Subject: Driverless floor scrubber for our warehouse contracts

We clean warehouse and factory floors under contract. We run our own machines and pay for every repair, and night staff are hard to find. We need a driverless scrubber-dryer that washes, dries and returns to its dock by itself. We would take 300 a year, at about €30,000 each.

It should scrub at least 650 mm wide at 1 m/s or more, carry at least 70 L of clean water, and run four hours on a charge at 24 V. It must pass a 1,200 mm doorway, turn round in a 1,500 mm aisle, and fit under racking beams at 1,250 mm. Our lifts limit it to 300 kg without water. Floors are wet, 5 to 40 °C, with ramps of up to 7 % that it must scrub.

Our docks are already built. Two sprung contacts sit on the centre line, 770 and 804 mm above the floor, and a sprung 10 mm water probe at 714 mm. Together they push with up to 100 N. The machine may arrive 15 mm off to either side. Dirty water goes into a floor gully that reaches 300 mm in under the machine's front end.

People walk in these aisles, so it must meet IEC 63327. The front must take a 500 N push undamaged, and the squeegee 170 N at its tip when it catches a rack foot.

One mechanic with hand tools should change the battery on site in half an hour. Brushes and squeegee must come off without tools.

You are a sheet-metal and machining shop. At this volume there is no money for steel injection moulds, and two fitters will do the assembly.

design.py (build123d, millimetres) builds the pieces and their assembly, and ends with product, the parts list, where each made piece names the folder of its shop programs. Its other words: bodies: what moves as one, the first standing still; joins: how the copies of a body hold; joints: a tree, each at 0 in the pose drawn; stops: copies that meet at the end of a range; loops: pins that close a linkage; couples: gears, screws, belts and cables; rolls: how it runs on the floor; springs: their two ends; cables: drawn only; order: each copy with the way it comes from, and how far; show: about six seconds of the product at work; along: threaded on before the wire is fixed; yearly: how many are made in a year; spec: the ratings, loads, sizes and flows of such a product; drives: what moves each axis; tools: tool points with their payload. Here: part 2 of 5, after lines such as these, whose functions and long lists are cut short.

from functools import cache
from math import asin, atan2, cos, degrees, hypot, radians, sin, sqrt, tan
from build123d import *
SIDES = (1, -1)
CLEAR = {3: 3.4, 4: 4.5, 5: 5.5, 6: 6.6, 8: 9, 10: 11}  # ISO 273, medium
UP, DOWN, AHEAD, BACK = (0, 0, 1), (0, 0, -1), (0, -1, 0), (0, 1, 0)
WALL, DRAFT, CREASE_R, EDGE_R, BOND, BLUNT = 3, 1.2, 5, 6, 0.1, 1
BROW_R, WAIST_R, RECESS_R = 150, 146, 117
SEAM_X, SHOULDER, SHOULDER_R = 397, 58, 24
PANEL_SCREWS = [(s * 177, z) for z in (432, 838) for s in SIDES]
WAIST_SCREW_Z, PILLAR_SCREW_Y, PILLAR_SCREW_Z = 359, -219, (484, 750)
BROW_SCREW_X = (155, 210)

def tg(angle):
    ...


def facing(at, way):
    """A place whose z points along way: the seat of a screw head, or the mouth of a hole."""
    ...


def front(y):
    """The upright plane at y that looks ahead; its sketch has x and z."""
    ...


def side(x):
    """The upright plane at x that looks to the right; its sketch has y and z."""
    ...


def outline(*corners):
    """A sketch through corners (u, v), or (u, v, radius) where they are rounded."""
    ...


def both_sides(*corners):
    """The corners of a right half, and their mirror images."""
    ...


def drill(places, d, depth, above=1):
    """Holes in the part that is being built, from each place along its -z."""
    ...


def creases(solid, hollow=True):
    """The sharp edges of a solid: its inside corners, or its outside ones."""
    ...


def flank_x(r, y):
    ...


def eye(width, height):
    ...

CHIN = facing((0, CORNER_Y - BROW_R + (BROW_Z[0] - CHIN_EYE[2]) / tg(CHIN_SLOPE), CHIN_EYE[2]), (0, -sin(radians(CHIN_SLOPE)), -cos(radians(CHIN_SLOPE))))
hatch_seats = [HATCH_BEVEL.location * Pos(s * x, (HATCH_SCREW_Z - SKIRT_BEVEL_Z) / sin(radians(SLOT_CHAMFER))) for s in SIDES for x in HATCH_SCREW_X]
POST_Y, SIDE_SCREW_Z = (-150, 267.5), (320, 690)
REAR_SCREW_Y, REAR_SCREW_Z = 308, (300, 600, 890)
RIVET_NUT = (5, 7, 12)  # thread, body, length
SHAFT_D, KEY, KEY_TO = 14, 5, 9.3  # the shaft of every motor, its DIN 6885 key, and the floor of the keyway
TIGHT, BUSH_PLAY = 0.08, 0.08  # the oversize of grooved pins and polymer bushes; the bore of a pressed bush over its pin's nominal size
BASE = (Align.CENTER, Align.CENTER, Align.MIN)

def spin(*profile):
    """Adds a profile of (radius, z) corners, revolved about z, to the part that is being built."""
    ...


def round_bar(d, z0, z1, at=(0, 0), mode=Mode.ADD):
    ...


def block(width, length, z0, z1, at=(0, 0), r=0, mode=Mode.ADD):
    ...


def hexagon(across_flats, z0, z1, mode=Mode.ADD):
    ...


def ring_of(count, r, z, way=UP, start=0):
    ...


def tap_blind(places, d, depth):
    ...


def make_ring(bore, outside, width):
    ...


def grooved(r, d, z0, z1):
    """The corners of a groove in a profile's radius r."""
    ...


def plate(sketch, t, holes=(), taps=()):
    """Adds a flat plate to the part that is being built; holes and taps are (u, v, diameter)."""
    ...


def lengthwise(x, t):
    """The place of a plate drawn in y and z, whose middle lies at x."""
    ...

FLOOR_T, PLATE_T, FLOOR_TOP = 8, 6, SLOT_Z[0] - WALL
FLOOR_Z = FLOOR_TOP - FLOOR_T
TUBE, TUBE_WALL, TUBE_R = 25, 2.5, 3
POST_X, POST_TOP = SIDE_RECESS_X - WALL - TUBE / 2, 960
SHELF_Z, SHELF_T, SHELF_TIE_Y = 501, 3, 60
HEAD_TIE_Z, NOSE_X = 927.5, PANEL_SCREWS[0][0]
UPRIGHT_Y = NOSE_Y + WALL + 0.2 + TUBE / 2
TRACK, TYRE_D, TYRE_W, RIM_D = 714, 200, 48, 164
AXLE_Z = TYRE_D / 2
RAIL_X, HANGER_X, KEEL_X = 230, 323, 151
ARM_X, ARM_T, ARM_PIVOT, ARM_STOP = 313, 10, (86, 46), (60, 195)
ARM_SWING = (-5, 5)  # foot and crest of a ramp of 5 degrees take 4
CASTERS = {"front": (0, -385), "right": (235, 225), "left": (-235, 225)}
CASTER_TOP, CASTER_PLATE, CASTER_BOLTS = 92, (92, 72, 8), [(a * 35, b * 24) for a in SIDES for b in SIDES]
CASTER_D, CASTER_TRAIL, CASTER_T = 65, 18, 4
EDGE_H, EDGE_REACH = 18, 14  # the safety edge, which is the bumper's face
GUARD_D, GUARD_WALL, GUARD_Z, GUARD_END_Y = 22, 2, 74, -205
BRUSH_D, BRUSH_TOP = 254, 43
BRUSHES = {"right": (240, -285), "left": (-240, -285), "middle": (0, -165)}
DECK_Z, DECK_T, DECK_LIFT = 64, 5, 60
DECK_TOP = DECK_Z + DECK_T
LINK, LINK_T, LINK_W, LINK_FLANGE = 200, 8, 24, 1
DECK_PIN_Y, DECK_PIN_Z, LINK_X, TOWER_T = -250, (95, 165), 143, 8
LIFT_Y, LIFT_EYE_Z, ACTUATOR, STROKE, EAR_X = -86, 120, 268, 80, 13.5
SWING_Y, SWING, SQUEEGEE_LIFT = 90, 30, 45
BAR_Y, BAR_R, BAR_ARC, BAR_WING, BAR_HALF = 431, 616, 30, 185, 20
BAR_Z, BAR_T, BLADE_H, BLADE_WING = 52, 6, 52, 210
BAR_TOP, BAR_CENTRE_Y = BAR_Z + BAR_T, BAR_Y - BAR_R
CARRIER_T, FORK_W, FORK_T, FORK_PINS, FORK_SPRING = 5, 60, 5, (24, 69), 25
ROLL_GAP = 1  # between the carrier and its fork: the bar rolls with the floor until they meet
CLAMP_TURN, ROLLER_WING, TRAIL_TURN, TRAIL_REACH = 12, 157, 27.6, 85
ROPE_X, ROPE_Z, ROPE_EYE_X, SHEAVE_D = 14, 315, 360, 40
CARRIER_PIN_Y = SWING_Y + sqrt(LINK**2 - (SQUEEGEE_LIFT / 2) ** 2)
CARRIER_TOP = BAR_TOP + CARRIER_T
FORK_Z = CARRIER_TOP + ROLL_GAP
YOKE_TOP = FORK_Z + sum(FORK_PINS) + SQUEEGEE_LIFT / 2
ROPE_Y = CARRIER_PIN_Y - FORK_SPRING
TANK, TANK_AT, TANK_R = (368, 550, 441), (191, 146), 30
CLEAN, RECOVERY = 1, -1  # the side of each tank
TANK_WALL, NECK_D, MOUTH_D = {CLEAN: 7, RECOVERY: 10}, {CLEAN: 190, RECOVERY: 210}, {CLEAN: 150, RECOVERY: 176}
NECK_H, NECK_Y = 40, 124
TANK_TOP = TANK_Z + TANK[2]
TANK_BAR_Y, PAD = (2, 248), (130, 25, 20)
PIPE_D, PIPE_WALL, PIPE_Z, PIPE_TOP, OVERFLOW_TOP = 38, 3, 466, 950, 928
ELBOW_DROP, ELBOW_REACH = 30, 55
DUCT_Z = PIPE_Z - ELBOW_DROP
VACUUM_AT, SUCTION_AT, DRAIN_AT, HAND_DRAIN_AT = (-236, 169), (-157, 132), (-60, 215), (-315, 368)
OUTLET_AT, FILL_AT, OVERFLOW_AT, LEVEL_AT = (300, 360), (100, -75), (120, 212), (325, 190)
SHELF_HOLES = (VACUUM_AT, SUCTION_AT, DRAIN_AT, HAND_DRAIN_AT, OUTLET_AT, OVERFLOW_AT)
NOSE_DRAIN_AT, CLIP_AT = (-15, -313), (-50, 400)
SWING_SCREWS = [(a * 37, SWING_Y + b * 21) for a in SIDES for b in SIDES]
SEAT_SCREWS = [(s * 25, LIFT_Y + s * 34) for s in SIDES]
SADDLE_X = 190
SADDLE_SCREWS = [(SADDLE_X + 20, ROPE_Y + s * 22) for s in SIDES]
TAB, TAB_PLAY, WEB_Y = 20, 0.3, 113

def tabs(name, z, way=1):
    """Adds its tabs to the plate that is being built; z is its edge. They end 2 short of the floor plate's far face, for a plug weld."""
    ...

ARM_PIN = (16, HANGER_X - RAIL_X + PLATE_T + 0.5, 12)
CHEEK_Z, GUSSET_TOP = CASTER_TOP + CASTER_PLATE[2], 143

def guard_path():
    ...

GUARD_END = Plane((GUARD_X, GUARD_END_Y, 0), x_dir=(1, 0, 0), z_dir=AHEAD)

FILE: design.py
def make_guard_tube():
    with BuildPart() as part:
        with BuildSketch(GUARD_END):
            Circle(GUARD_D / 2)
            Circle(GUARD_D / 2 - GUARD_WALL, mode=Mode.SUBTRACT)
        sweep(path=guard_path())
    return part.part


def make_safety_edge():
    """A hollow rubber strip round the tube's outer side; its contact closes at a touch, and stops the machine."""
    with BuildPart() as part:
        with BuildSketch(GUARD_END):
            add(outline((0, -EDGE_H / 2), (GUARD_D / 2 + EDGE_REACH, -EDGE_H / 2, 8), (GUARD_D / 2 + EDGE_REACH, EDGE_H / 2, 8), (0, EDGE_H / 2)))
            Circle(GUARD_D / 2 + BOND, mode=Mode.SUBTRACT)
        sweep(path=guard_path())
    return part.part


def make_tube_plug():
    r = GUARD_D / 2 - GUARD_WALL + 0.04
    with BuildPart() as part:
        spin((0, -11), (r - 1, -11), (r, -9), (r, 0), (GUARD_D / 2, 0), (GUARD_D / 2, 4, 3), (0, 4))
    return part.part


def make_guard_hanger():
    """Drawn about the tube's middle, with x outward."""
    top = FLOOR_Z - GUARD_Z
    with BuildPart() as part:
        plate(outline((-52, top), (-16, top), (-2, top - 32, 10), (3, 16), (0, 10), (-4, -10), (-19, -10, 7), (-24, 100, 40)), PLATE_T)
        tabs("guard", top)
        drill([Pos(0, 0, PLATE_T)], GUARD_D + 0.3, PLATE_T)
    return part.part


WEDGE, WEDGE_SCREW = (12, 12, 32), 8.3  # width, height, length at its middle; the screw's height
WEDGE_SEAT = facing((0, WEDGE_SCREW - WEDGE[1] / 2, WEDGE[2] - (WEDGE_SCREW - WEDGE[1] / 2) / tg(SHOULDER)), (0, cos(radians(SHOULDER)), sin(radians(SHOULDER))))


def make_wedge_block():
    """A sawn block that takes a screw through a bevel of a cover."""
    with BuildPart() as part:
        block(*WEDGE[:2], 0, 2 * WEDGE[2])
        split(bisect_by=Plane(WEDGE_SEAT), keep=Keep.BOTTOM)
        drill([WEDGE_SEAT], 4, 30)
    return part.part


def behind(seat):
    """The place of the wedge block under a screw's seat."""
    return seat * Pos(0, 0, -WALL - 0.2) * WEDGE_SEAT.inverse()


hatch_block_places = [Pos(0, 0, FLOOR_Z - WEDGE[1] / 2 - place.position.Z) * place for place in map(behind, hatch_seats)]  # flat under the floor plate


# ---------------------------------------------------------------- upper frame
def square_tube(length):
    block(TUBE, TUBE, 0, length, r=TUBE_R)
    block(TUBE - 2 * TUBE_WALL, TUBE - 2 * TUBE_WALL, 0, length, r=TUBE_R - TUBE_WALL, mode=Mode.SUBTRACT)


def tube_holes(places, d, through=False):
    drill(places, d, TUBE if through else TUBE_WALL + 1)


def sunk_holes(places):
    """The head of an M5 screw passes the near wall and bears on the far one."""
    tube_holes(places, CLEAR[5], through=True)
    tube_holes(places, 10)


def on_tube(face, along):
    """A place on one of a tube's faces, which looks along x or y."""
    return facing((face[0] * TUBE / 2, face[1] * TUBE / 2, along), (*face, 0))


TIE, RAIL, NOSE_ARM = 2 * POST_X - TUBE, POST_Y[1] - POST_Y[0] - TUBE, POST_Y[0] - UPRIGHT_Y - TUBE
LOW_Z, HIGH_Z, UPRIGHT_Z = SHELF_Z - TUBE / 2, POST_TOP - TUBE / 2, WAIST_SCREW_Z - TUBE / 2
BOARD_SCREW_X, MAST_SCREW_X, CAMERA_SCREW_Z, FOOT_Y = (-330, 0, 330), (-18, 18), 905, -30
ACROSS = Location(Plane((-TIE / 2, 0, 0), x_dir=(0, 1, 0), z_dir=(1, 0, 0)))  # a tube across the robot: its x looks back, its y up
ALONG = Location(Plane((0, 0, 0), x_dir=(-1, 0, 0), z_dir=BACK))  # a tube along the robot: its y looks up


def make_post():
    with BuildPart() as part:
        square_tube(POST_TOP - FLOOR_Z)
        tube_holes([on_tube((1, 0), z - FLOOR_Z) for z in SIDE_SCREW_Z], RIVET_NUT[1])
    return part.part


def make_shelf_tie():
    with BuildPart() as part:
        square_tube(TIE)
        tube_holes([on_tube((0, 1), TIE / 2)], RIVET_NUT[1])
    return part.part


def make_front_tie():
    with BuildPart() as part:
        square_tube(TIE)
        tube_holes([on_tube((1, 0), TIE / 2 + x) for x in BOARD_SCREW_X], RIVET_NUT[1])
        tube_holes([on_tube((-1, 0), TIE / 2 + x) for x in MAST_SCREW_X], RIVET_NUT[1])
    return part.part


def make_low_rail():
    with BuildPart() as part:
        square_tube(RAIL)
    return part.part


def make_top_rail():
    """It is rolled over for the left side."""
    with BuildPart() as part:
        square_tube(RAIL)
        tube_holes([on_tube((0, 1), y - POST_Y[0] - TUBE / 2) for y in TANK_BAR_Y], RIVET_NUT[1], through=True)
        sunk_holes([on_tube((-1, 0), FOOT_Y - POST_Y[0] - TUBE / 2)])
    return part.part


def make_nose_arm():
    with BuildPart() as part:
        square_tube(NOSE_ARM)
    return part.part


def make_upright():
    with BuildPart() as part:
        square_tube(HEAD_TIE_Z + TUBE / 2 - UPRIGHT_Z)
        tube_holes([on_tube((0, -1), z - UPRIGHT_Z) for z in (*sorted({z for _, z in PANEL_SCREWS}), CAMERA_SCREW_Z)], RIVET_NUT[1])
    return part.part


def make_nose_sill():
    with BuildPart() as part:
        square_tube(2 * NOSE_X - TUBE)
    return part.part


SILL_BOSS = (10, WAIST_R - RECESS_R)


def make_sill_boss():
    with BuildPart() as part:
        round_bar(SILL_BOSS[0], 0, SILL_BOSS[1])
        tap_blind([Pos(0, 0, SILL_BOSS[1])], 4, 12)
    return part.part


def make_tank_bar():
    with BuildPart() as part:
        square_tube(TIE + 2 * TUBE)
        sunk_holes([on_tube((0, 1), TIE / 2 + TUBE + s * POST_X) for s in SIDES])
    return part.part


LUG_T = 10


def make_pillar_lug():
    """Drawn about the screw's seat on the mask's inner face, with x outward."""
    reach, post = POST_Y[0] - TUBE / 2 - PILLAR_SCREW_Y, POST_X - flank_x(WAIST_R - WALL, PILLAR_SCREW_Y)
    corners = [(-9 * tg(DRAFT), -9), (9 * tg(DRAFT), 9), (post + 5, 12, 2), (post + 5, reach), (post - 9, reach), (post - 9, -9, 4)]
    with BuildPart() as part:
        extrude(outline(*corners), LUG_T / 2, both=True)
        drill([facing((0, 0, 0), (1, -tg(DRAFT), 0))], 4, 30)
    return part.part


def make_rear_lug():
    """Drawn about the screw's seat on the rear shell's inner face, with x outward."""
    reach = POST_Y[1] + TUBE / 2 - REAR_SCREW_Y
    with BuildPart() as part:
        extrude(outline((-reach * tg(DRAFT), reach), (-11 * tg(DRAFT), 11, 2), (-11, 11, 2), (-11, reach)), LUG_T / 2, both=True)
        drill([facing((0, 0, 0), (1, tg(DRAFT), 0))], 5, 14)
    return part.part


BROW_LUG_T = 4


def make_brow_lug():
    """Lies on the inner face under the brow, and straddles an upright; drawn about the upright's middle, with y to the rear."""
    inner, outer, half = BROW_SCREW_X[0] - NOSE_X, BROW_SCREW_X[1] - NOSE_X, TUBE / 2
    corners = [(inner - 8, -8, 3), (outer + 8, -8, 3), (outer + 8, 8, 3), (half + 8, 42, 3), (half, 42), (half, 19), (-half, 19), (-half, 42), (-half - 8, 42, 3), (inner - 8, 8, 3)]
    with BuildPart() as part:
        plate(outline(*corners), BROW_LUG_T, taps=[(u, 0, 4) for u in (inner, outer)])
    return part.part


brow_lug_places = [CHIN * Pos(s * NOSE_X, 0, -WALL - 0.2 - BROW_LUG_T / 2) * Rot(180, 90 - s * 90, 0) * Pos(0, 0, -BROW_LUG_T / 2) for s in SIDES]
def lug_place(seat):
    at = (seat * Pos(0, 0, -WALL)).position
    return Pos(at) * Rot(0, 0 if at.X > 0 else 180, 0)


def bent(path, t, r, width):
    """Adds a strip of that width along z, bent with inner radius r; path is one of its faces, and the metal lies to the left of it."""
    ways = [(Vector(b) - Vector(a)).normalized() for a, b in zip(path, path[1:])]
    one, other = [], []
    for k, point in enumerate(path):
        a, b = ways[max(k - 1, 0)], ways[min(k, len(ways) - 1)]
        shift, turn = Vector(-a.Y - b.Y, a.X + b.X) * (t / (1 + a.dot(b))), a.cross(b).Z
        radii = (0, 0) if abs(turn) < 1e-9 else (r + t, r) if turn > 0 else (r, r + t)
        one.append((*point, radii[0]))
        other.append((point[0] + shift.X, point[1] + shift.Y, radii[1]))
    extrude(outline(*one, *other[::-1]), width / 2, both=True)


def make_shelf():
    half, front_y, rear_y, lip = TIE / 2 - 0.5, TANK_AT[1] - TANK[1] / 2 - 4, TANK_AT[1] + TANK[1] / 2 + 4, 22
    with BuildPart() as ends:
        bent([(front_y, lip), (front_y, 0), (rear_y, 0), (rear_y, lip)], SHELF_T, SHELF_T, 2 * half - 50)
    with BuildPart() as flanks:
        bent([(-half, lip), (-half, 0), (half, 0), (half, lip)], SHELF_T, SHELF_T, rear_y - front_y - 50)
    with BuildPart() as part:
        add(side(0).location * ends.part)
        add(front(TANK_AT[1]).location * flanks.part)
        drill([Pos(*at, SHELF_T) for at in SHELF_HOLES], 54, SHELF_T)
        drill([Pos(*CLIP_AT, SHELF_T)], 4, SHELF_T)
        drill([Pos(0, y, SHELF_T) for y in (SHELF_TIE_Y, POST_Y[1])], CLEAR[5], SHELF_T)
    return part.part


# ---------------------------------------------------------------- drives; in these parts z is the distance from the robot's middle
ARM_IN, ARM_OUT = ARM_X - ARM_T / 2, ARM_X + ARM_T / 2
TYRE_IN = TRACK / 2 - TYRE_W / 2
CAP_Z, CAP_GAP, CAP_T, CAP_D = 376, 2.4, 6, 150
CAP_OUT, PILOT_D, COUPLING_BUSH, COUPLING_PIN = CAP_Z + CAP_GAP + CAP_T, 20, (8, 12, 12), 20
BEARING_Z, REDUCER_D, MOTOR_Z = (338, 356), 64, (160, 181, 205, 285)
WHEEL_BEARING = (80, 87, 87.1, 100, 10)  # 61816: bore, inner ring, outer ring, outside, width
WHEEL_GROOVE = (76.5, 366, 368.65)  # DIN 471-80: diameter, from, to
SPINDLE = [(32, ARM_OUT + 0.8), (32.8, ARM_OUT), (47, ARM_OUT), (47.5, ARM_OUT + 0.5), (47.5, 335), (46.5, 337), (43, 337), (43, BEARING_Z[0]), (40, BEARING_Z[0]),
           *grooved(40, *WHEEL_GROOVE), (40, 374.2), (39.2, 375), (32.5, 375), (32, 374.5)]
RIM_R, SEAT_R, SHOULDER_Z = RIM_D / 2 + 0.1, WHEEL_BEARING[3] / 2 - 0.02, BEARING_Z[0] + WHEEL_BEARING[4]  # both are press fits
RIM = [(55.8, 329), (83.5, 329), (84, 329.5), (84, TYRE_IN), (RIM_R, TYRE_IN), (RIM_R, CAP_Z - 2), (81, CAP_Z), (50.8, CAP_Z), (SEAT_R, CAP_Z - 0.8), (SEAT_R, BEARING_Z[1]), (47.5, BEARING_Z[1]),
       (47.5, SHOULDER_Z), (SEAT_R, SHOULDER_Z), (SEAT_R, 337.3), (50.8, 336.5), (55, 336.5), (55, 329.8)]
reducer_seats = ring_of(4, 40, ARM_IN - 8, DOWN)
motor_seats = ring_of(4, 35, MOTOR_Z[3] - 6, DOWN, 45)
brake_seats, encoder_seats = ring_of(4, 24, MOTOR_Z[1], DOWN, 45), ring_of(2, 24, MOTOR_Z[1] - 2, DOWN)
coupling_places = ring_of(6, 64, CAP_OUT)
DOWEL_PLACE, *output_seats = ring_of(8, 15.75, CAP_OUT)  # ISO 9409-1: circle 31.5, centring 20, dowel 5
PILOT_PLAY = 0.08  # 20 d9 in the flange's H7: it takes up the scatter of the dowel's place, and the rubber bushes take up the offset
PILOT_R = (PILOT_D - PILOT_PLAY) / 2
HUB_CAP = [(0, CAP_Z - 3), (PILOT_R - 0.5, CAP_Z - 3), (PILOT_R, CAP_Z - 2.5), (PILOT_R, CAP_Z), (22, CAP_Z), (22, CAP_Z + 1), (52, CAP_Z + 1), (52, CAP_Z + CAP_GAP),
           (CAP_D / 2, CAP_Z + CAP_GAP), (CAP_D / 2, CAP_OUT - 1), (CAP_D / 2 - 1, CAP_OUT), (0, CAP_OUT)]


def axle(s):
    return facing((0, 0, AXLE_Z), (s, 0, 0))


def sunk(seats, by):
    return [seat * Pos(0, 0, -by) for seat in seats]


def make_swing_arm():
    (y, z), (stop_y, stop_z), caster_y, half = ARM_PIVOT, ARM_STOP, CASTERS["right"][1], CASTER_PLATE[1] / 2
    corners = [(-54, 46, 45), (y - 46, 46, 20), (y - 22, z - 21, 15), (y + 22, z - 21, 18), (caster_y - half, CHEEK_Z - 6, 40), (caster_y + half + 8, CHEEK_Z + 18, 5), (caster_y + half + 8, GUSSET_TOP, 3),
               (stop_y + 42, GUSSET_TOP, 10), (stop_y + 30, stop_z + 20, 14), (stop_y - 28, stop_z + 16, 14), (10, 154, 20), (-54, 154, 45)]
    reach = hypot(stop_y - y, stop_z - z)
    (droop, bump), play = ARM_SWING, degrees(0.53 / reach)
    with BuildPart() as part:
        plate(outline(*corners), ARM_T, [(y, z, 28.2), (0, AXLE_Z, REDUCER_D + 0.3), *[(p.position.X, AXLE_Z + p.position.Y, CLEAR[6]) for p in reducer_seats]])
        with BuildSketch():
            with BuildLine(mode=Mode.PRIVATE) as arc:
                CenterArc(ARM_PIVOT, reach, degrees(atan2(stop_z - z, stop_y - y)) - bump + play, bump - droop - 2 * play)
            SlotArc(arc.wire(), 11)
            with Locations(*[(caster_y + s * (half - PLATE_T / 2), GUSSET_TOP) for s in SIDES]):
                Rectangle(PLATE_T + TAB_PLAY, 24)
        extrude(amount=ARM_T, mode=Mode.SUBTRACT)
    return part.part


BOSS_LENGTH = HANGER_X - RAIL_X - PLATE_T - 3


def boss_profile(d):
    r = d / 2
    return [(9.5, 0), (r - 0.5, 0), (r, 0.5), (r, BOSS_LENGTH - 0.5), (r - 0.5, BOSS_LENGTH), (9.5, BOSS_LENGTH), (9, BOSS_LENGTH - 0.5), (9, 0.5)]


ARM_BOSS = boss_profile(28)


def make_wheel_spindle():
    with BuildPart() as part:
        spin(*SPINDLE)
        tap_blind(sunk(reducer_seats, 8 + ARM_T), 6, 14)
    return part.part


def make_wheel_rim():
    with BuildPart() as part:
        spin(*RIM)
        drill(sunk(coupling_places, CAP_OUT - CAP_Z), COUPLING_BUSH[1], COUPLING_BUSH[2])
    return part.part


def spacer_profile(bore, outside, length):
    return [(bore / 2 + 0.4, 0), (outside / 2, 0), (outside / 2, length), (bore / 2 + 0.4, length), (bore / 2, length - 0.4), (bore / 2, 0.4)]


WHEEL_SPACER = spacer_profile(80.1, 86, BEARING_Z[1] - BEARING_Z[0] - WHEEL_BEARING[4])


def make_spacer(profile):
    with BuildPart() as part:
        spin(*profile)
    return part.part


def make_hub_cap():
    """Centred and dowelled on the reducer's flange. Its six pins drive the rim through rubber bushes, so that neither set of bearings loads the other."""
    with BuildPart() as part:
        spin(*HUB_CAP)
        drill(coupling_places, COUPLING_BUSH[0], CAP_T)
        drill(output_seats, CLEAR[5], CAP_OUT - CAP_Z)
        drill([DOWEL_PLACE], 5, CAP_OUT - CAP_Z)
    return part.part


def make_cap_seal():
    """Squeezed between cap and rim."""
    with BuildPart() as part:
        Torus(53.5, 1.5)
    return part.part


def make_tyre():
    with BuildPart() as part:
        spin((RIM_D / 2, TYRE_IN), (TYRE_D / 2, TYRE_IN, 7), (TYRE_D / 2, TYRE_IN + TYRE_W, 7), (RIM_D / 2, TYRE_IN + TYRE_W))
    return part.part


def make_reducer_case():
    with BuildPart() as part:
        block(60, 60, MOTOR_Z[3], ARM_IN - 8, r=5)
        round_bar(94, ARM_IN - 8, ARM_IN)
        round_bar(REDUCER_D - 0.04, ARM_IN, 372)
        round_bar(22, MOTOR_Z[3], 341, mode=Mode.SUBTRACT)
        round_bar(26, 289.9, 341, mode=Mode.SUBTRACT)
        round_bar(50.1, MOTOR_Z[3], MOTOR_Z[3] + 3.5, mode=Mode.SUBTRACT)
        round_bar(44.1, 340.5, 372, mode=Mode.SUBTRACT)
        drill(reducer_seats, CLEAR[6], 8, 0)
        drill(sunk(motor_seats, 6), 5, 13, 0)
    return part.part


def make_reducer_output():
    with BuildPart() as part:
        round_bar(44, 340.6, CAP_Z)
        round_bar(PILOT_D, CAP_Z - 4, CAP_Z, mode=Mode.SUBTRACT)
        drill(sunk([DOWEL_PLACE], CAP_OUT - CAP_Z), 5.02, 8)
        round_bar(12.2, 340.6, 356, mode=Mode.SUBTRACT)
        drill(sunk(output_seats, CAP_OUT - CAP_Z), 5, 10)
    return part.part


def make_reducer_sun():
    with BuildPart() as part:
        spin((7, 290), (12.9, 290), (12.9, 318), (6, 318), (6, 355.5), (0, 355.5), (0, 313), (7, 313))
        block(KEY_TO, KEY, 290, 313, (KEY_TO / 2, 0), mode=Mode.SUBTRACT)
    return part.part


def make_motor_stator():
    with BuildPart() as part:
        round_bar(58, MOTOR_Z[2], MOTOR_Z[3] - 6)
        block(60, 60, MOTOR_Z[3] - 6, MOTOR_Z[3], r=5)
        round_bar(50, MOTOR_Z[3], MOTOR_Z[3] + 3)
        block(22, 68, MOTOR_Z[2] + 2, MOTOR_Z[2] + 24, r=3)  # the sockets
        round_bar(32.2, MOTOR_Z[2], MOTOR_Z[3] - 8, mode=Mode.SUBTRACT)
        round_bar(14.1, MOTOR_Z[2], MOTOR_Z[3] + 3, mode=Mode.SUBTRACT)
        drill(motor_seats, CLEAR[5], 6, 0)
        drill(sunk(brake_seats, MOTOR_Z[2] - MOTOR_Z[1]), 4, 9)
    return part.part


def make_motor_rotor():
    with BuildPart() as part:
        round_bar(10, MOTOR_Z[0] + 4, MOTOR_Z[2] + 1)
        round_bar(32, MOTOR_Z[2] + 0.1, MOTOR_Z[3] - 8.1)
        round_bar(SHAFT_D, MOTOR_Z[2] + 1, 312)
        block(KEY, KEY - 0.04, 292, 310, (6.5, 0))  # DIN 6885
    return part.part


def make_motor_brake():
    with BuildPart() as part:
        round_bar(58, MOTOR_Z[1], MOTOR_Z[2])
        block(44, 8, MOTOR_Z[1] + 8, MOTOR_Z[1] + 12, (36, 0), 3)  # the release lever
        round_bar(10.1, MOTOR_Z[1], MOTOR_Z[2], mode=Mode.SUBTRACT)
        drill(brake_seats, CLEAR[4], MOTOR_Z[2] - MOTOR_Z[1])
        drill(sunk(encoder_seats, 2), 3, 8)
    return part.part


def make_motor_encoder():
    with BuildPart() as part:
        block(57, 12, MOTOR_Z[1] - 2, MOTOR_Z[1], r=5)
        round_bar(39, MOTOR_Z[0], MOTOR_Z[1])
        round_bar(10.2, MOTOR_Z[0] + 3, MOTOR_Z[1], mode=Mode.SUBTRACT)
        drill(encoder_seats, CLEAR[3], 2)
    return part.part


# ---------------------------------------------------------------- casters; each stands on the floor, its wheel trailing toward +y
def make_caster_top():
    with BuildPart() as part:
        block(CASTER_PLATE[0] - 4, CASTER_PLATE[1] - 4, CASTER_TOP - CASTER_T, CASTER_TOP, r=6)
        round_bar(56, CASTER_TOP - 11, CASTER_TOP - CASTER_T)
        spin((0, 73), (14, 73), (14, 76), (8, 76), (8, 82), (0, 82))
        drill([Pos(u, v, CASTER_TOP) for u, v in CASTER_BOLTS], CLEAR[8], CASTER_T)
    return part.part


def make_caster_fork():
    with BuildPart() as part:
        round_bar(56, 68, CASTER_TOP - 11.1)
        extrude(side(0) * outline((-22, 69), (CASTER_TRAIL - 10, 20, 6), (CASTER_TRAIL + 13, 20, 6), (26, 69)), 5, both=True)
        with Locations(facing((0, CASTER_TRAIL, CASTER_D / 2), (1, 0, 0))):
            Cylinder(6.1, 10, mode=Mode.SUBTRACT)
        revolve(Plane.XZ * outline((0, 72.9), (14.1, 72.9), (14.1, 76.1), (8.1, 76.1), (8.1, 82), (0, 82)), Axis.Z, mode=Mode.SUBTRACT)
    return part.part


def make_caster_wheels():
    r = CASTER_D / 2
    with BuildPart() as part:
        spin((0, -26), (r, -26, 7), (r, -5.5, 7), (6, -5.5), (6, 5.5), (r, 5.5, 7), (r, 26, 7), (0, 26))
    return part.part


TRAIL_D, TRAIL_LEAD, TRAIL_TOP = 50, 16, 86


def make_trail_stem():
    with BuildPart() as part:
        spin((0, 58), (10, 58), (10, 61), (6, 61), (6, 65), (16, 65), (16, 72), (4, 72), (4, 116), (0, 116))
    return part.part


def make_trail_fork():
    with BuildPart() as part:
        round_bar(34, 54, 64.9)
        extrude(side(0) * outline((-14, 57), (TRAIL_LEAD - 8, 16, 5), (TRAIL_LEAD + 10, 16, 5), (18, 57)), 15, both=True)
        block(25, 100, 0, 54, mode=Mode.SUBTRACT)
        with Locations(facing((0, TRAIL_LEAD, TRAIL_D / 2), (1, 0, 0))):
            Cylinder(4, 30)
        revolve(Plane.XZ * outline((0, 57.9), (10.1, 57.9), (10.1, 61.1), (6.1, 61.1), (6.1, 66), (0, 66)), Axis.Z, mode=Mode.SUBTRACT)
    return part.part


def make_trail_wheel():
    with BuildPart() as part:
        spin((4.05, -12), (TRAIL_D / 2, -12, 7), (TRAIL_D / 2, 12, 7), (4.05, 12))
    return part.part


GEARMOTOR_D, GEARMOTOR_H = 90, 128
HUB_TOP, HUB_FLANGE, HUB_SEAT = DECK_Z - 2, 52, 42
HUB = [(7.5, HUB_TOP), (19.5, HUB_TOP), (20, HUB_TOP - 0.5), (20, HUB_FLANGE), (49, HUB_FLANGE), (50, HUB_FLANGE - 1), (50, BRUSH_TOP + 0.5), (49.5, BRUSH_TOP), (20, BRUSH_TOP),
       (20, 35), (18, 33), (11, 33), (11, HUB_SEAT), (SHAFT_D / 2, HUB_SEAT), (SHAFT_D / 2, HUB_TOP - 0.5)]
SHAFT_END, HUB_WASHER = HUB_SEAT + 0.5, (6.4, 18, 1.6)
gearmotor_seats = ring_of(4, 35, DECK_Z, DOWN, 45)
magnet_places, drive_pin_places = ring_of(3, 38, BRUSH_TOP, DOWN, 60), ring_of(3, 32, BRUSH_TOP, DOWN)
# The middle brush lies out of reach, so its pins stand on a second circle, where each hole in the brush has a ramp behind it. With the deck up,
# a jerk backward throws the brush off; to take one up, the deck is let down on it while the hub creeps round.
spin_off_places, RAMP = ring_of(3, 43, BRUSH_TOP, DOWN, 25), (21, 8.5)
NOZZLE_R, KEEPER = 62, (40.6, 100, 2)
NOZZLES = {"right": (196, -241), "left": (-196, -241), "middle": (NOZZLE_R, -165)}


def make_deck_plate():
    (x, y), (_, middle_y) = BRUSHES["right"], BRUSHES["middle"]
    holes = [(u + p.position.X, v + p.position.Y, CLEAR[6]) for u, v in BRUSHES.values() for p in gearmotor_seats] + [(*at, 32) for at in BRUSHES.values()]
    with BuildSketch() as shape:
        with Locations(*BRUSHES.values()):
            Circle(BRUSH_D / 2 + 6)
        add(outline(*both_sides((x, y - 20), (x - 100, middle_y - 35))))
    with BuildPart() as part:
        plate(shape.sketch, DECK_T, holes + [(*at, CLEAR[10]) for at in NOZZLES.values()])
        block(50, 42, 0, DECK_T, NOSE_DRAIN_AT, 8, Mode.SUBTRACT)  # a notch in the front edge, for the drain's stream
    return part.part

def make_deck_tower():
    y, top = DECK_PIN_Y, DECK_PIN_Z[1] + 15
    with BuildPart() as part:
        plate(outline((y - 45, DECK_TOP), (y + 35, DECK_TOP), (y + 15, top, 12), (y - 15, top, 12)), TOWER_T, taps=[(y, z, 8) for z in DECK_PIN_Z])
    return part.part


EYE_W, CLEVIS_D = 20, 8  # the actuators' rod and rear eye
CLEVIS_WASHER = (8.4, 16, 1.6)  # ISO 7089
CLEVIS_PIN = (CLEVIS_D, 2 * EAR_X + PLATE_T + CLEVIS_WASHER[2] + 0.6, 6)
EAR_TOP, SEAT_T, DECK_RISE = LIFT_EYE_Z + 14, 3, 12
LIFT_SLOT = STROKE - DECK_LIFT + DECK_RISE
DECK_SPRING = (44, 3.5, FLOOR_Z - EAR_TOP - 2 * SEAT_T)  # outside, wire, fitted length
LOWER_SEAT = (26, 52, SEAT_T)


def make_upper_seat():
    """Bridges the actuator's opening in the floor plate, and carries the deck's spring."""
    with BuildPart() as part:
        block(68, 84, 0, SEAT_T, r=8)
        drill([Pos(0, 0, SEAT_T)], 36, SEAT_T)
        drill([Pos(x, y - LIFT_Y, SEAT_T) for x, y in SEAT_SCREWS], CLEAR[5], SEAT_T)
    return part.part


def make_lift_ear():
    """At the end of its stroke the rod stands 20 down the slot: the deck sinks so far as the bristles wear, and rises 12 over a bump."""
    with BuildPart() as part:
        plate(outline((LIFT_Y - 20, DECK_TOP), (LIFT_Y + 28, DECK_TOP), (LIFT_Y + 20, EAR_TOP), (LIFT_Y - 20, EAR_TOP)), PLATE_T)
        with BuildSketch():
            with Locations((LIFT_Y, LIFT_EYE_Z - LIFT_SLOT / 2 - 0.1)):
                SlotCenterToCenter(LIFT_SLOT, CLEVIS_D + 0.2, rotation=90)
        extrude(amount=PLATE_T, mode=Mode.SUBTRACT)
    return part.part


def make_gallows():
    y, z = LIFT_Y, LIFT_EYE_Z + ACTUATOR
    corners = [(y - 80, FLOOR_TOP), (y - 30, FLOOR_TOP), (y - 30, z - 13, 5), (y + 14, z - 13, 10), (y + 14, z + 16, 12), (y - 55, z + 16, 20)]
    with BuildPart() as part:
        plate(outline(*corners), PLATE_T, [(y, z, CLEVIS_D + 0.2)])
        tabs("gallows", FLOOR_TOP, -1)
    return part.part


def make_link():
    with BuildPart() as part:
        with BuildSketch():
            with Locations((LINK / 2, 0)):
                SlotCenterToCenter(LINK, LINK_W)
        extrude(amount=LINK_T)
        drill([Pos(x, 0, LINK_T) for x in (0, LINK)], 12, LINK_T)
    return part.part


def link_place(x, a, b):
    """A link in the plane x, from the pin a to the pin b (y, z)."""
    return lengthwise(x, LINK_T) * Pos(*a) * Rot(0, 0, degrees(atan2(b[1] - a[1], b[0] - a[0])))


def make_actuator_case():
    """Its rear eye lies at the origin, along x; the rod leaves toward -z."""
    with BuildPart() as part:
        extrude(side(0) * outline((-11, -17), (11, -17), (11, 11, 10), (-11, 11, 10)), EYE_W / 2, both=True)
        block(82, 40, -46, -16, (21, 0), 19)
        round_bar(30, -180, -46)
        round_bar(38, -122, -46, (42, 0))
        round_bar(EYE_W + 0.2, -180, -60, mode=Mode.SUBTRACT)
        drill([facing((EYE_W / 2, 0, 0), (1, 0, 0))], CLEVIS_D + 0.05, EYE_W)
    return part.part


def make_actuator_rod():
    with BuildPart() as part:
        round_bar(EYE_W, -ACTUATOR - 9, -125)
        chamfer(part.faces().sort_by(Axis.Z)[0].edges(), 2)
        drill([facing((EYE_W / 2, 0, -ACTUATOR), (1, 0, 0))], CLEVIS_D + 0.05, EYE_W)
    return part.part


def make_gearmotor():
    top = DECK_TOP + GEARMOTOR_H
    with BuildPart() as part:
        spin((10.1, DECK_Z + 1), (15.8, DECK_Z + 1), (15.8, DECK_TOP), (GEARMOTOR_D / 2, DECK_TOP), (GEARMOTOR_D / 2, DECK_TOP + 48), (41, DECK_TOP + 50), (41, top - 20),
             (43, top - 20), (43, top, 6), (0, top), (0, DECK_TOP + 30), (14.1, DECK_TOP + 30), (14.1, DECK_TOP + 10), (10.1, DECK_TOP + 10))
        block(24, 20, top - 42, top - 20, (0, 42), 3)  # the socket
        drill(sunk(gearmotor_seats, DECK_T), 6, 15, 0)
    return part.part


def make_gearmotor_shaft():
    with BuildPart() as part:
        spin((0, SHAFT_END), (6.5, SHAFT_END), (6.99, SHAFT_END + 0.5), (6.99, HUB_TOP), (10, HUB_TOP), (10, DECK_TOP + 10.1), (14, DECK_TOP + 10.1), (14, DECK_TOP + 29.9), (0, DECK_TOP + 29.9))
        block(KEY, KEY - 0.04, 45, HUB_TOP - 2, (6.5, 0))  # DIN 6885
        drill([facing((0, 0, SHAFT_END), DOWN)], 6, 18)
    return part.part


def make_brush_hub():
    with BuildPart() as part:
        spin(*HUB)
        block(KEY_TO, KEY, HUB_SEAT, HUB_TOP, (KEY_TO / 2, 0), mode=Mode.SUBTRACT)
        drill(magnet_places, 10.1, 4)
        drill(drive_pin_places + spin_off_places, 8, HUB_FLANGE - BRUSH_TOP)
    return part.part


def pin_holes():
    """Cuts the holes for both circles of pins, and the ramps, into the part that is being built."""
    (run, rise), r = RAMP, hypot(*tuple(spin_off_places[0].position)[:2])
    drill([p * Rot(180, 0, 0) for p in drive_pin_places + spin_off_places], 8.6, 13)
    for p in spin_off_places:
        chord = Pos(p.position) * Rot(0, 0, degrees(atan2(p.position.Y, p.position.X) - asin(run / 2 / r)))
        extrude(Plane(chord * side(-4.6).location) * outline((0, -rise), (0, 0), (-run - 4, 0), (-4, -rise)), 10.6, mode=Mode.SUBTRACT)


def make_brush():
    r = BRUSH_D / 2
    with BuildPart() as part:
        spin((20.3, 30), (80, 30), (80, 0), (r - 12, 0), (r - 12, 30), (r, 30), (r, BRUSH_TOP - 4), (r - 6, BRUSH_TOP), (20.3, BRUSH_TOP))
        with PolarLocations(r - 5.5, 56):
            Cylinder(5, 30, align=BASE)
        pin_holes()
        drill(ring_of(9, NOZZLE_R, BRUSH_TOP), 20, 13)
        round_bar(KEEPER[1], BRUSH_TOP - KEEPER[2], BRUSH_TOP, mode=Mode.SUBTRACT)
    return part.part


def make_brush_keeper():
    """The steel ring in the brush's back, which the hub's magnets hold."""
    with BuildPart() as part:
        add(Pos(0, 0, BRUSH_TOP - KEEPER[2]) * make_ring(*KEEPER))
        pin_holes()
    return part.part


def make_nozzle():
    with BuildPart() as part:
        spin((2.5, -14), (5, -14), (5, 0), (4, 0), (4, 24), (2.5, 24))
        hexagon(14, 0, 6)
        round_bar(5, -14, 24, mode=Mode.SUBTRACT)
    return part.part


# ---------------------------------------------------------------- squeegee
HOUSING_Z, SWING_BEARING = YOKE_TOP + 7, (20, 27, 27.5, 42, 12)  # 6004-2RS
SWING_BEARING_Z = (HOUSING_Z, FLOOR_Z - 28)
SWING_TOP, SWING_WASHER = SWING_BEARING_Z[1] + SWING_BEARING[4], (8.4, 24, 2)
FORK_NOSE, FORK_DEEP, FORK_LENGTH = 20, FORK_PINS[1] + 14, 60
STOP_TAIL, STOP_POST, STOP_R = (30, 116, 8), (25, 100), 80  # the yoke's tail swings between two posts
STOP_TURN = SWING + degrees(asin((STOP_TAIL[0] + STOP_POST[0]) / 2 / STOP_R))
HOUSING_FLANGE = FLOOR_Z - 9
HOUSING_R = SWING_BEARING[3] / 2 - 0.01  # a press fit
HOUSING = [(21.6, HOUSING_Z), (32.5, HOUSING_Z), (33, HOUSING_Z + 0.5), (33, HOUSING_FLANGE), (52, HOUSING_FLANGE), (53, HOUSING_FLANGE + 1), (53, FLOOR_Z - 0.5), (52.5, FLOOR_Z), (21.6, FLOOR_Z),
           (HOUSING_R, FLOOR_Z - 0.6), (HOUSING_R, SWING_BEARING_Z[1]), (18.5, SWING_BEARING_Z[1]), (18.5, HOUSING_Z + 12), (HOUSING_R, HOUSING_Z + 12), (HOUSING_R, HOUSING_Z + 0.6)]
SWING_SPINDLE = [(0, YOKE_TOP), (12.5, YOKE_TOP), (13, YOKE_TOP + 0.5), (13, HOUSING_Z), (10, HOUSING_Z), (10, SWING_TOP - 1.3), (9.2, SWING_TOP - 0.5), (0, SWING_TOP - 0.5)]
SWING_SPACER = spacer_profile(20.1, 26, SWING_BEARING_Z[1] - HOUSING_Z - SWING_BEARING[4])
housing_seats = [facing((x, y - SWING_Y, HOUSING_FLANGE), DOWN) for x, y in SWING_SCREWS]


def make_swing_housing():
    with BuildPart() as part:
        spin(*HOUSING)
        drill(housing_seats, CLEAR[6], FLOOR_Z - HOUSING_FLANGE)
    return part.part


def make_stop_tail():
    width, length, t = STOP_TAIL
    with BuildPart() as part:
        block(width, length, 0, t, (0, 30 - length / 2), 4)
    return part.part


def make_swing_spindle():
    with BuildPart() as part:
        spin(*SWING_SPINDLE)
        tap_blind([Pos(0, 0, SWING_TOP - 0.5)], 8, 17)
    return part.part


def make_link_fork():
    """Its base lies under z = 0; the yoke hangs so, and the carrier's fork is turned over."""
    half, deep, length = FORK_W / 2, FORK_DEEP, FORK_LENGTH
    with BuildPart() as strip:
        bent([(half, -deep), (half, 0), (-half, 0), (-half, -deep)], FORK_T, FORK_T, length)
    with BuildPart() as part:
        add(front(length / 2 - FORK_NOSE).location * strip.part)
        for s in SIDES:
            drill([facing((s * half, 0, -z), (s, 0, 0)) for z in FORK_PINS], 8, FORK_T)
            drill([facing((s * half, FORK_SPRING, -FORK_PINS[1]), (s, 0, 0))], 6, FORK_T)
    return part.part


SPRING_PINS = Vector(0, SWING_Y + FORK_SPRING, YOKE_TOP - FORK_PINS[1]), Vector(0, ROPE_Y, FORK_Z + FORK_PINS[1])
PULL, HOOK = (SPRING_PINS[1] - SPRING_PINS[0]).normalized(), (6 + TIGHT) / 2
PULL_SPRING = (18, 2.5, (SPRING_PINS[1] - SPRING_PINS[0]).length - 2 * HOOK)  # outside, wire, fitted length


def on_bar(s, turn, wing=0, out=0):
    """A place on the floor under the squeegee's middle line, with y outward: so many degrees round its arc, then along its wing."""
    return Pos(0, BAR_CENTRE_Y) * Rot(0, 0, -s * turn) * Pos(s * wing, BAR_R + out)


def bar_strip(inner, outer, wing):
    """The plan of a strip that follows the squeegee, between two distances from its middle line."""
    at = lambda s, w, out: tuple(on_bar(s, BAR_ARC, w, out).position)[:2]
    with BuildSketch() as sketch:
        with BuildLine():
            for out in (inner, outer):
                ThreePointArc(at(-1, 0, out), (0, BAR_Y + out), at(1, 0, out))
            for s in SIDES:
                Polyline(at(s, 0, inner), at(s, wing, inner), at(s, wing, outer), at(s, 0, outer))
        make_face()
    return sketch.sketch


LIP_T, LIP_Z, BAND_T, BAND_SCREW_Z = 6, 20, 2, 35
BAND_H, BAND_EDGE_R = 2 * (BAND_SCREW_Z - LIP_Z), 0.5  # strip with rounded edges, for the hand that changes the blades
BLADE_T = {1: 4, -1: 3}  # behind and in front


def band_seats(way):
    out = way * (BAR_HALF + BLADE_T[way] + BAND_T)
    return [on_bar(s, turn, wing, out) * facing((0, 0, BAND_SCREW_Z), (0, way, 0)) for s in SIDES for turn, wing in ((9, 0), (BAR_ARC, 40), (BAR_ARC, 165))]


clamp_places, roller_places = [on_bar(s, CLAMP_TURN) for s in SIDES], [on_bar(s, BAR_ARC, ROLLER_WING) for s in SIDES]
trail_places = [on_bar(s, TRAIL_TURN) for s in SIDES]
TRAIL_T = 4
HAND_R = 2  # on the cut corners that a hand meets: the bar's ends and the mouths of the carrier's slots
trail_seats = [Pos(u, -6, BAR_TOP + TRAIL_T) for u in (-12, 12)]


def make_bar_top():
    with BuildPart() as part:
        extrude(Plane.XY.offset(BAR_Z) * bar_strip(-BAR_HALF, BAR_HALF, BAR_WING), BAR_T, dir=UP)
        fillet(ShapeList(creases(part.part, False)).filter_by(Axis.Z), HAND_R)
        drill([Pos(0, BAR_Y, BAR_TOP)], 2 * (BAR_HALF - LIP_T), BAR_T)
        drill([p * Pos(0, 0, BAR_TOP) for p in clamp_places + roller_places], 8, BAR_T)
        drill([p * seat for p in trail_places for seat in sunk(trail_seats, TRAIL_T)], 5, BAR_T)
    return part.part


def make_bar_lip(way):
    with BuildPart() as part:
        extrude(Plane.XY.offset(LIP_Z) * bar_strip(way * (BAR_HALF - LIP_T), way * BAR_HALF, BAR_WING), BAR_Z - LIP_Z, dir=UP)
        drill(band_seats(way), 5, 14)
    return part.part


SEAL_T, SEAL_SCREW_Z = 4, (28, 44)
end_places = [on_bar(s, BAR_ARC, BAR_WING) * facing((0, 0, 0), (s, 0, 0)) * Rot(0, 0, 90 - s * 90) for s in SIDES]  # y looks up, z out of the bar's end
seal_seats = [place * Pos(0, z, SEAL_T + BAND_T) for place in end_places for z in SEAL_SCREW_Z]


def make_bar_end():
    with BuildPart() as part:
        plate(outline(*both_sides((BAR_HALF - LIP_T - 0.1, LIP_Z), (BAR_HALF - LIP_T - 0.1, BAR_Z))), LIP_T, taps=[(0, z, 5) for z in SEAL_SCREW_Z])
    return part.part


def make_end_seal():
    """Shuts the channel between the blades down to the floor, so that all the air comes through the front blade's notches."""
    with BuildPart() as part:
        plate(outline(*both_sides((BAR_HALF, 0), (BAR_HALF, BLADE_H))), SEAL_T, [(0, z, 6) for z in SEAL_SCREW_Z])
    return part.part


def make_end_band():
    with BuildPart() as part:
        plate(outline(*both_sides((BAR_HALF - 2, LIP_Z, 3), (BAR_HALF - 2, BAR_Z, 3))), BAND_T, [(0, z, CLEAR[5]) for z in SEAL_SCREW_Z])
    return part.part


def make_blade(way):
    with BuildPart() as part:
        extrude(bar_strip(way * BAR_HALF, way * (BAR_HALF + BLADE_T[way]), BLADE_WING), BLADE_H, dir=UP)
        drill(band_seats(way), 6, 12)
        if way < 0:  # notches let the water in
            with Locations(*[on_bar(s, turn, wing, -BAR_HALF) for s in SIDES for turn, wing in ((3, 0), (12, 0), (21, 0), (BAR_ARC, 15), (BAR_ARC, 110))]):
                Box(6, 12, 24, mode=Mode.SUBTRACT)
    return part.part


def make_blade_band(way):
    inner = BAR_HALF + BLADE_T[way]
    with BuildPart() as part:
        extrude(Plane.XY.offset(LIP_Z) * bar_strip(way * inner, way * (inner + BAND_T), BAR_WING), BAND_H, dir=UP)
        fillet([e for e in part.edges() if e.length > BAND_H + 1], BAND_EDGE_R)
        drill(band_seats(way), 6, 3)
    return part.part


STUB_TOP, HOSE_PIN_X, HOSE_PIN = 104, 51, (6, 40)
ROLL_BOSS_D = 24  # the bar rolls on a pin and bushes like the swing arms'
ROLL_BOSS = boss_profile(ROLL_BOSS_D)
ROLL_Y, ROLL_Z = CARRIER_PIN_Y + FORK_NOSE - FORK_LENGTH / 2, FORK_Z + FORK_T + ROLL_BOSS_D / 2
ROLL_EARS, ROLL = [ROLL_Y + s * (HANGER_X - RAIL_X) / 2 for s in SIDES], round(degrees(ROLL_GAP / (FORK_W / 2 - 2 * FORK_T)) - 0.1, 1)


def make_roll_ear():
    with BuildPart() as part:
        plate(outline(*both_sides((28, CARRIER_TOP), (14, ROLL_Z + 16, 12))), PLATE_T, [(0, ROLL_Z, ARM_PIN[0])])
        block(TAB, CARRIER_T - 1, 0, PLATE_T, (0, CARRIER_TOP - (CARRIER_T - 1) / 2))
    return part.part


def make_carrier():
    """Its slots are open behind: with both knobs eased, the squeegee pulls out."""
    knob = clamp_places[0].position
    half = [(34, ROLL_EARS[1] - 12, 8), (48, knob.Y - 52, 25), (knob.X + 24, knob.Y - 26, 15), (knob.X + 24, knob.Y + 14, 12), (40, BAR_Y + 30, 30)]
    with BuildPart() as part:
        plate(outline(*both_sides(*half)), CARRIER_T, [(s * HOSE_PIN_X, BAR_Y, HOSE_PIN[0]) for s in SIDES])
        with BuildSketch():
            with Locations(*[(0, y) for y in ROLL_EARS]):
                Rectangle(TAB + TAB_PLAY, PLATE_T + TAB_PLAY)
            for x, y, width in ((0, BAR_Y, PIPE_D + 10), *[(s * knob.X, knob.Y, CLEAR[8]) for s in SIDES]):
                with Locations((x, y + 30)):
                    SlotCenterToCenter(60, width, rotation=90)
        extrude(amount=CARRIER_T, mode=Mode.SUBTRACT)
        fillet(ShapeList(creases(part.part, False)).filter_by(Axis.Z), HAND_R)
    return part.part


def make_trail_arm():
    """Two nuts hold the caster's stem; they let the bar down by up to 7, which bends the blades."""
    with BuildPart() as strip:
        bent([(-18, BAR_TOP), (27, BAR_TOP), (27, TRAIL_TOP), (TRAIL_REACH + 15, TRAIL_TOP)], TRAIL_T, TRAIL_T, 44)
    with BuildPart() as part:
        add(side(0).location * strip.part)
        drill(trail_seats, CLEAR[5], TRAIL_T)
        drill([Pos(0, TRAIL_REACH, TRAIL_TOP + TRAIL_T)], CLEAR[8], TRAIL_T)
    return part.part


ROLLER_Z, ROLLER_D = (64, 94), 98
SLEEVE_TOP = ROLLER_Z[1] + 0.5
ROLLER = [(6.6, ROLLER_Z[0]), (22, ROLLER_Z[0]), (47, ROLLER_Z[0] + 3), (ROLLER_D / 2, ROLLER_Z[0] + 5), (ROLLER_D / 2, ROLLER_Z[1] - 5), (47, ROLLER_Z[1] - 3), (22, ROLLER_Z[1]),
          (6.6, ROLLER_Z[1]), (6.1, ROLLER_Z[1] - 0.5), (6.1, ROLLER_Z[0] + 0.5)]
SLEEVE = [(4.25, BAR_TOP), (10.5, BAR_TOP), (11, BAR_TOP + 0.5), (11, ROLLER_Z[0]), (6, ROLLER_Z[0]), (6, SLEEVE_TOP - 0.4), (5.6, SLEEVE_TOP), (4.25, SLEEVE_TOP)]


def make_tip_roller():
    with BuildPart() as part:
        spin(*ROLLER)
    return part.part


def make_roller_sleeve():
    with BuildPart() as part:
        spin(*SLEEVE)
    return part.part


@cache
def make_knob(height):
    with BuildPart() as part:
        round_bar(20, 0, height - 11)
        with BuildSketch(Plane.XY.offset(height - 11)):
            Circle(22.5)
            with PolarLocations(26, 6):
                Circle(8, mode=Mode.SUBTRACT)
        extrude(amount=11)
        chamfer(part.faces().sort_by(Axis.Z)[-1].edges(), 1.5)
        drill([Pos(0, 0, height)], 8, height)
    return part.part


SHEAVE_ROOT, SHEAVE_GROOVE = SHEAVE_D - 8, 12
SHEAVE_AT = (ROPE_X + SHEAVE_ROOT / 2 + 1.5, ROPE_Z - SHEAVE_ROOT / 2 - 1.5)
ROPE_ROD = DECK_LIFT - SQUEEGEE_LIFT
SHEAVE = [(4.1, -10), (19.5, -10), (20, -9.5), *grooved(20, SHEAVE_ROOT, -SHEAVE_GROOVE / 2, SHEAVE_GROOVE / 2), (20, 9.5), (19.5, 10), (4.1, 10)]
ROPE_ACTUATOR = Location(Plane((ROPE_EYE_X, ROPE_Y, ROPE_Z), x_dir=BACK, z_dir=(1, 0, 0)))


def make_sheave():
    with BuildPart() as part:
        spin(*SHEAVE)
    return part.part


def make_actuator_ear():
    with BuildPart() as part:
        plate(outline((-13, FLOOR_TOP), (16, FLOOR_TOP), (13, ROPE_Z + 13, 10), (-13, ROPE_Z + 13, 10)), PLATE_T, [(0, ROPE_Z, CLEVIS_D + 0.2)])
        tabs("ear", FLOOR_TOP, -1)
    return part.part


ROPE_KEEPER = (-17, SHEAVE_AT[1] + 17)  # a pin 1 over the sheave's rim keeps the slack rope in its groove
KEEPER_PIN = 32


def make_sheave_ear():
    z, (u, v) = SHEAVE_AT[1], ROPE_KEEPER
    corners = [(-13, FLOOR_TOP), (16, FLOOR_TOP), (13, z + 13, 10), (u + 6, v + 9, 8), (u - 9, v + 9, 8), (u - 9, v - 6, 8)]
    with BuildPart() as part:
        plate(outline(*corners), PLATE_T, [(0, z, CLEVIS_D + 0.2), (u, v, 6)])
    return part.part


def make_saddle():
    """Carries the nose of the rope's actuator; drawn about the foot of its upright."""
    with BuildPart() as strip:
        bent([(0, ROPE_Z - FLOOR_TOP + 24), (0, 0), (32, 0)], 3, 3, 60)
    with BuildPart() as part:
        add(front(0).location * strip.part)
        drill([facing((0, 0, ROPE_Z - FLOOR_TOP), (-1, 0, 0))], 30.3, 3)
        drill([Pos(x - SADDLE_X, y - ROPE_Y, 3) for x, y in SADDLE_SCREWS], CLEAR[5], 3)
    return part.part


# ---------------------------------------------------------------- tanks and plumbing
FLUTE_Y, TIE_D = (-150, 0, 150), (70, 40)


@cache
def tank_body(s, t):
    """Drawn about the middle of the floor."""
    top = TANK[2] - t
    with BuildPart() as body:
        block(TANK[0] - 2 * t, TANK[1] - 2 * t, t, top)
        fillet(body.edges(), TANK_R - t)
        round_bar(NECK_D[s] - 2 * t, top, top + NECK_H, (0, NECK_Y - TANK_AT[1]))
        fillet(body.faces().sort_by(Axis.Z)[-1].edges(), 12 - t)
        fillet(creases(body.part), 6 + t)
        for way in SIDES:  # flutes stiffen the long walls
            for y in FLUTE_Y:
                round_bar(2 * (90 + t), -10, TANK[2] + 1, (way * (TANK[0] / 2 + 82), y), Mode.SUBTRACT)
        with Locations(*[facing((0, y, TANK[2] + 24), (1, 0, 0)) for y in (-182, 150, 205)]):  # and the top
            Cylinder(30 + t, TANK[0] + 2, mode=Mode.SUBTRACT)
        if s == RECOVERY:  # two hollow ties hold the long walls apart against the vacuum
            with Locations(*[facing((0, y, TANK[2] / 2), (way, 0, 0)) for y in FLUTE_Y[::2] for way in SIDES]):
                Cone(TIE_D[1] / 2 + t, TIE_D[0] / 2 + t, TANK[0] / 2, align=BASE, mode=Mode.SUBTRACT)
            fillet([e for e in body.edges(Select.LAST) if e.geom_type == GeomType.BSPLINE and abs(e.center().Z - TANK[2] / 2) < TIE_D[0]], 14 - t)
    return body.part


def tank_mouth(s):
    return Pos(0, NECK_Y - TANK_AT[1]) * eye(MOUTH_D[s], MOUTH_D[s])


def in_tank(s, at, top):
    return facing((at[0] - s * TANK_AT[0], at[1] - TANK_AT[1], TANK[2] if top else 0), UP if top else DOWN)


OVERFLOW = (25, 2.5)  # the clean tank's overflow pipe: diameter, wall


def make_tank(s):
    """The clean tank on the right, the recovery tank on the left; they hold 80 and 74 litres."""
    wall = TANK_WALL[s]
    with BuildPart() as part:
        add(tank_body(s, 0))
        add(tank_body(s, wall), mode=Mode.SUBTRACT)
        extrude(Plane.XY.offset(TANK[2] + NECK_H) * tank_mouth(s), -wall - 1, mode=Mode.SUBTRACT)
        drill([in_tank(s, (s * LEVEL_AT[0], LEVEL_AT[1]), True)], 22.2, wall)
        if s == CLEAN:
            drill([in_tank(s, OUTLET_AT, False), in_tank(s, FILL_AT, True)], 22.2, wall)
            drill([in_tank(s, OVERFLOW_AT, False)], OVERFLOW[0] + 0.2, wall)
        else:
            drill([in_tank(s, at, False) for at in (VACUUM_AT, SUCTION_AT, DRAIN_AT, HAND_DRAIN_AT)], PIPE_D + 0.2, wall)
    return part.part


def make_pipe(length, d=PIPE_D, wall=PIPE_WALL):
    with BuildPart() as part:
        round_bar(d, 0, length)
        round_bar(d - 2 * wall, 0, length, mode=Mode.SUBTRACT)
    return part.part


NECK_TOP = TANK_TOP + NECK_H
CAP_THREAD, RING_H, CAP_PITCH = {CLEAN: 170, RECOVERY: 200}, 18, 4  # the threads differ, so the caps can't be swapped


def make_neck_ring(s):
    bore, thread = MOUTH_D[s] / 2, CAP_THREAD[s] / 2
    with BuildPart() as part:
        spin((bore, 0), (thread + 3, 0), (thread + 3, 4), (thread, 4), (thread, RING_H), (bore, RING_H))
    return part.part


def make_tank_cap(s):
    """The clean tank breathes through its cap; the recovery tank's has a valve that limits the vacuum to what its walls bear."""
    thread, top = CAP_THREAD[s] / 2, RING_H + 6
    with BuildPart() as part:
        spin((0, RING_H), (thread, RING_H), (thread, 6), (thread + 6, 6), (thread + 6, top, 3), (0, top))
        block(90, 12, top, top + 16, r=5)
        round_bar(28, top, top + 10, (0, 40))
        if s == CLEAN:
            drill([Pos(0, 40, top + 10)], 5, 16)
    return part.part


def make_basket():
    """It hangs on the mouth of the suction standpipe, any way round; its hood turns the water down into it, and it is lifted out by the rib on top."""
    sleeve, bore = PIPE_D / 2 + 0.3, PIPE_D / 2 - PIPE_WALL
    with BuildPart() as part:
        spin((bore, 0), (sleeve, 0), (sleeve, -110), (48, -110), (52, 8), (50, 8), (46, -108), (sleeve + 2, -108), (sleeve + 2, 2), (bore, 2))
        spin((0, 24), (33, 24), (35, 14), (37, 14), (35, 26), (0, 26))
        with PolarLocations(sleeve, 3):
            Box(4, 3, 24, align=BASE)
        block(50, 5, 26, 40, r=2)
        with PolarLocations(49, 24):
            with Locations((0, 0, -58)):
                Box(10, 3, 90, mode=Mode.SUBTRACT)
    return part.part


FLOAT_SPAN, FLOAT_TURN, CAGE_H, BALL_D, SEAT_D, REST_D = 65, -96, 66, 45, 32, 20
FLOAT_PLACE = Pos(*VACUUM_AT, PIPE_TOP) * Rot(0, 0, FLOAT_TURN)
BALL_Z = 3 - CAGE_H + sqrt(BALL_D**2 - REST_D**2) / 2
FLOAT_RISE = -BALL_Z - sqrt(BALL_D**2 - SEAT_D**2) / 2
BALL_PLACE = FLOAT_PLACE * Pos(FLOAT_SPAN, 0, BALL_Z)


def make_float_cage():
    """A return bend that is clamped on the vacuum standpipe. Its intake looks down into the cage, where rising water lifts the ball against it."""
    with BuildPart() as part:
        extrude(Pos(FLOAT_SPAN / 2, 0) * eye(FLOAT_SPAN + 46, 46), 34)
        round_bar(46, -22, 0)
        round_bar(60, -CAGE_H, 3, (FLOAT_SPAN, 0))
        extrude(Pos(FLOAT_SPAN / 2, 0, 3) * eye(FLOAT_SPAN + 40, 40), 28, mode=Mode.SUBTRACT)
        round_bar(PIPE_D, -22, 0, mode=Mode.SUBTRACT)
        round_bar(54, 3 - CAGE_H, 0, (FLOAT_SPAN, 0), Mode.SUBTRACT)
        round_bar(REST_D, -CAGE_H, 0, (FLOAT_SPAN, 0), Mode.SUBTRACT)
        for x in (0, FLOAT_SPAN):
            round_bar(SEAT_D, 0, 3, (x, 0), Mode.SUBTRACT)
        with Locations((FLOAT_SPAN, 0, -30)):
            with PolarLocations(29, 10):
                Box(8, 10, 54, mode=Mode.SUBTRACT)
    return part.part


def make_float_ball():
    with BuildPart() as part:
        Sphere(BALL_D / 2)
    return part.part


def make_duct_elbow():
    """Clamped on a pipe's lower end, which is at z = 0; the spigot points along x."""
    with BuildPart() as part:
        spin((0, -ELBOW_DROP - 22), (23, -ELBOW_DROP - 22, 8), (23, 20), (PIPE_D / 2, 20), (PIPE_D / 2, 0), (0, 0))
        with Locations(facing((0, 0, -ELBOW_DROP), (1, 0, 0))):
            Cylinder(PIPE_D / 2, ELBOW_REACH, align=BASE)
            Cylinder(15, ELBOW_REACH, align=BASE, mode=Mode.SUBTRACT)
        round_bar(32, -ELBOW_DROP - 17, 0, mode=Mode.SUBTRACT)
    return part.part


SUCTION_TURN, HAND_DRAIN_TURN, COCK_D = 65, 12, 46
elbow_places = [Pos(*at, PIPE_Z) * Rot(0, 0, turn) for at, turn in ((VACUUM_AT, 90), (SUCTION_AT, SUCTION_TURN), (HAND_DRAIN_AT, HAND_DRAIN_TURN))]
COCK_PLACE = facing((*CLIP_AT, DUCT_Z), (1, 0, 0))


def make_drain_cock():
    """The free end of the hand drain hose, which is drawn out through the rear door; drawn about its clip."""
    with BuildPart() as part:
        spin((16, -45), (PIPE_D / 2, -45), (PIPE_D / 2, -32), (COCK_D / 2, -32), (COCK_D / 2, 40), (16, 40))
        with Locations(facing((COCK_D / 2 - 3, 0, 24), (1, 0, 0))):
            Box(10, 26, 14, align=BASE)  # its handle
    return part.part


CLIP_FOOT = 5


def make_cock_clip():
    """Hangs under the shelf; drawn about the cock's axis, which is x."""
    top = SHELF_Z - DUCT_Z
    with BuildPart() as part:
        with BuildSketch(side(0)):
            Circle(COCK_D / 2 + 3)
            with Locations((0, top / 2)):
                Rectangle(16, top)
            Circle(COCK_D / 2, mode=Mode.SUBTRACT)
            with Locations((0, -COCK_D / 2)):
                Rectangle(COCK_D - 6, COCK_D, mode=Mode.SUBTRACT)
        extrude(amount=8, both=True)
        round_bar(10, 0, top - CLIP_FOOT, mode=Mode.SUBTRACT)
        drill([Pos(0, 0, top)], CLEAR[4], CLIP_FOOT)
    return part.part


def make_tank_barb():
    with BuildPart() as part:
        spin((5, -6), (11, -6), (11, 0), (18, 0), (18, 3), (8, 3), (8, 40), (5, 40))
    return part.part


def make_fill_elbow():
    with BuildPart() as part:
        spin((0, -6), (11, -6), (11, 0), (18, 0), (18, 3), (11, 3), (11, 27, 5), (0, 27))
        with Locations(facing((0, -18, 16), AHEAD)):
            Cylinder(8, 36)
            Cylinder(6, 36.1, mode=Mode.SUBTRACT)
        round_bar(13, -6, 22, mode=Mode.SUBTRACT)
    return part.part
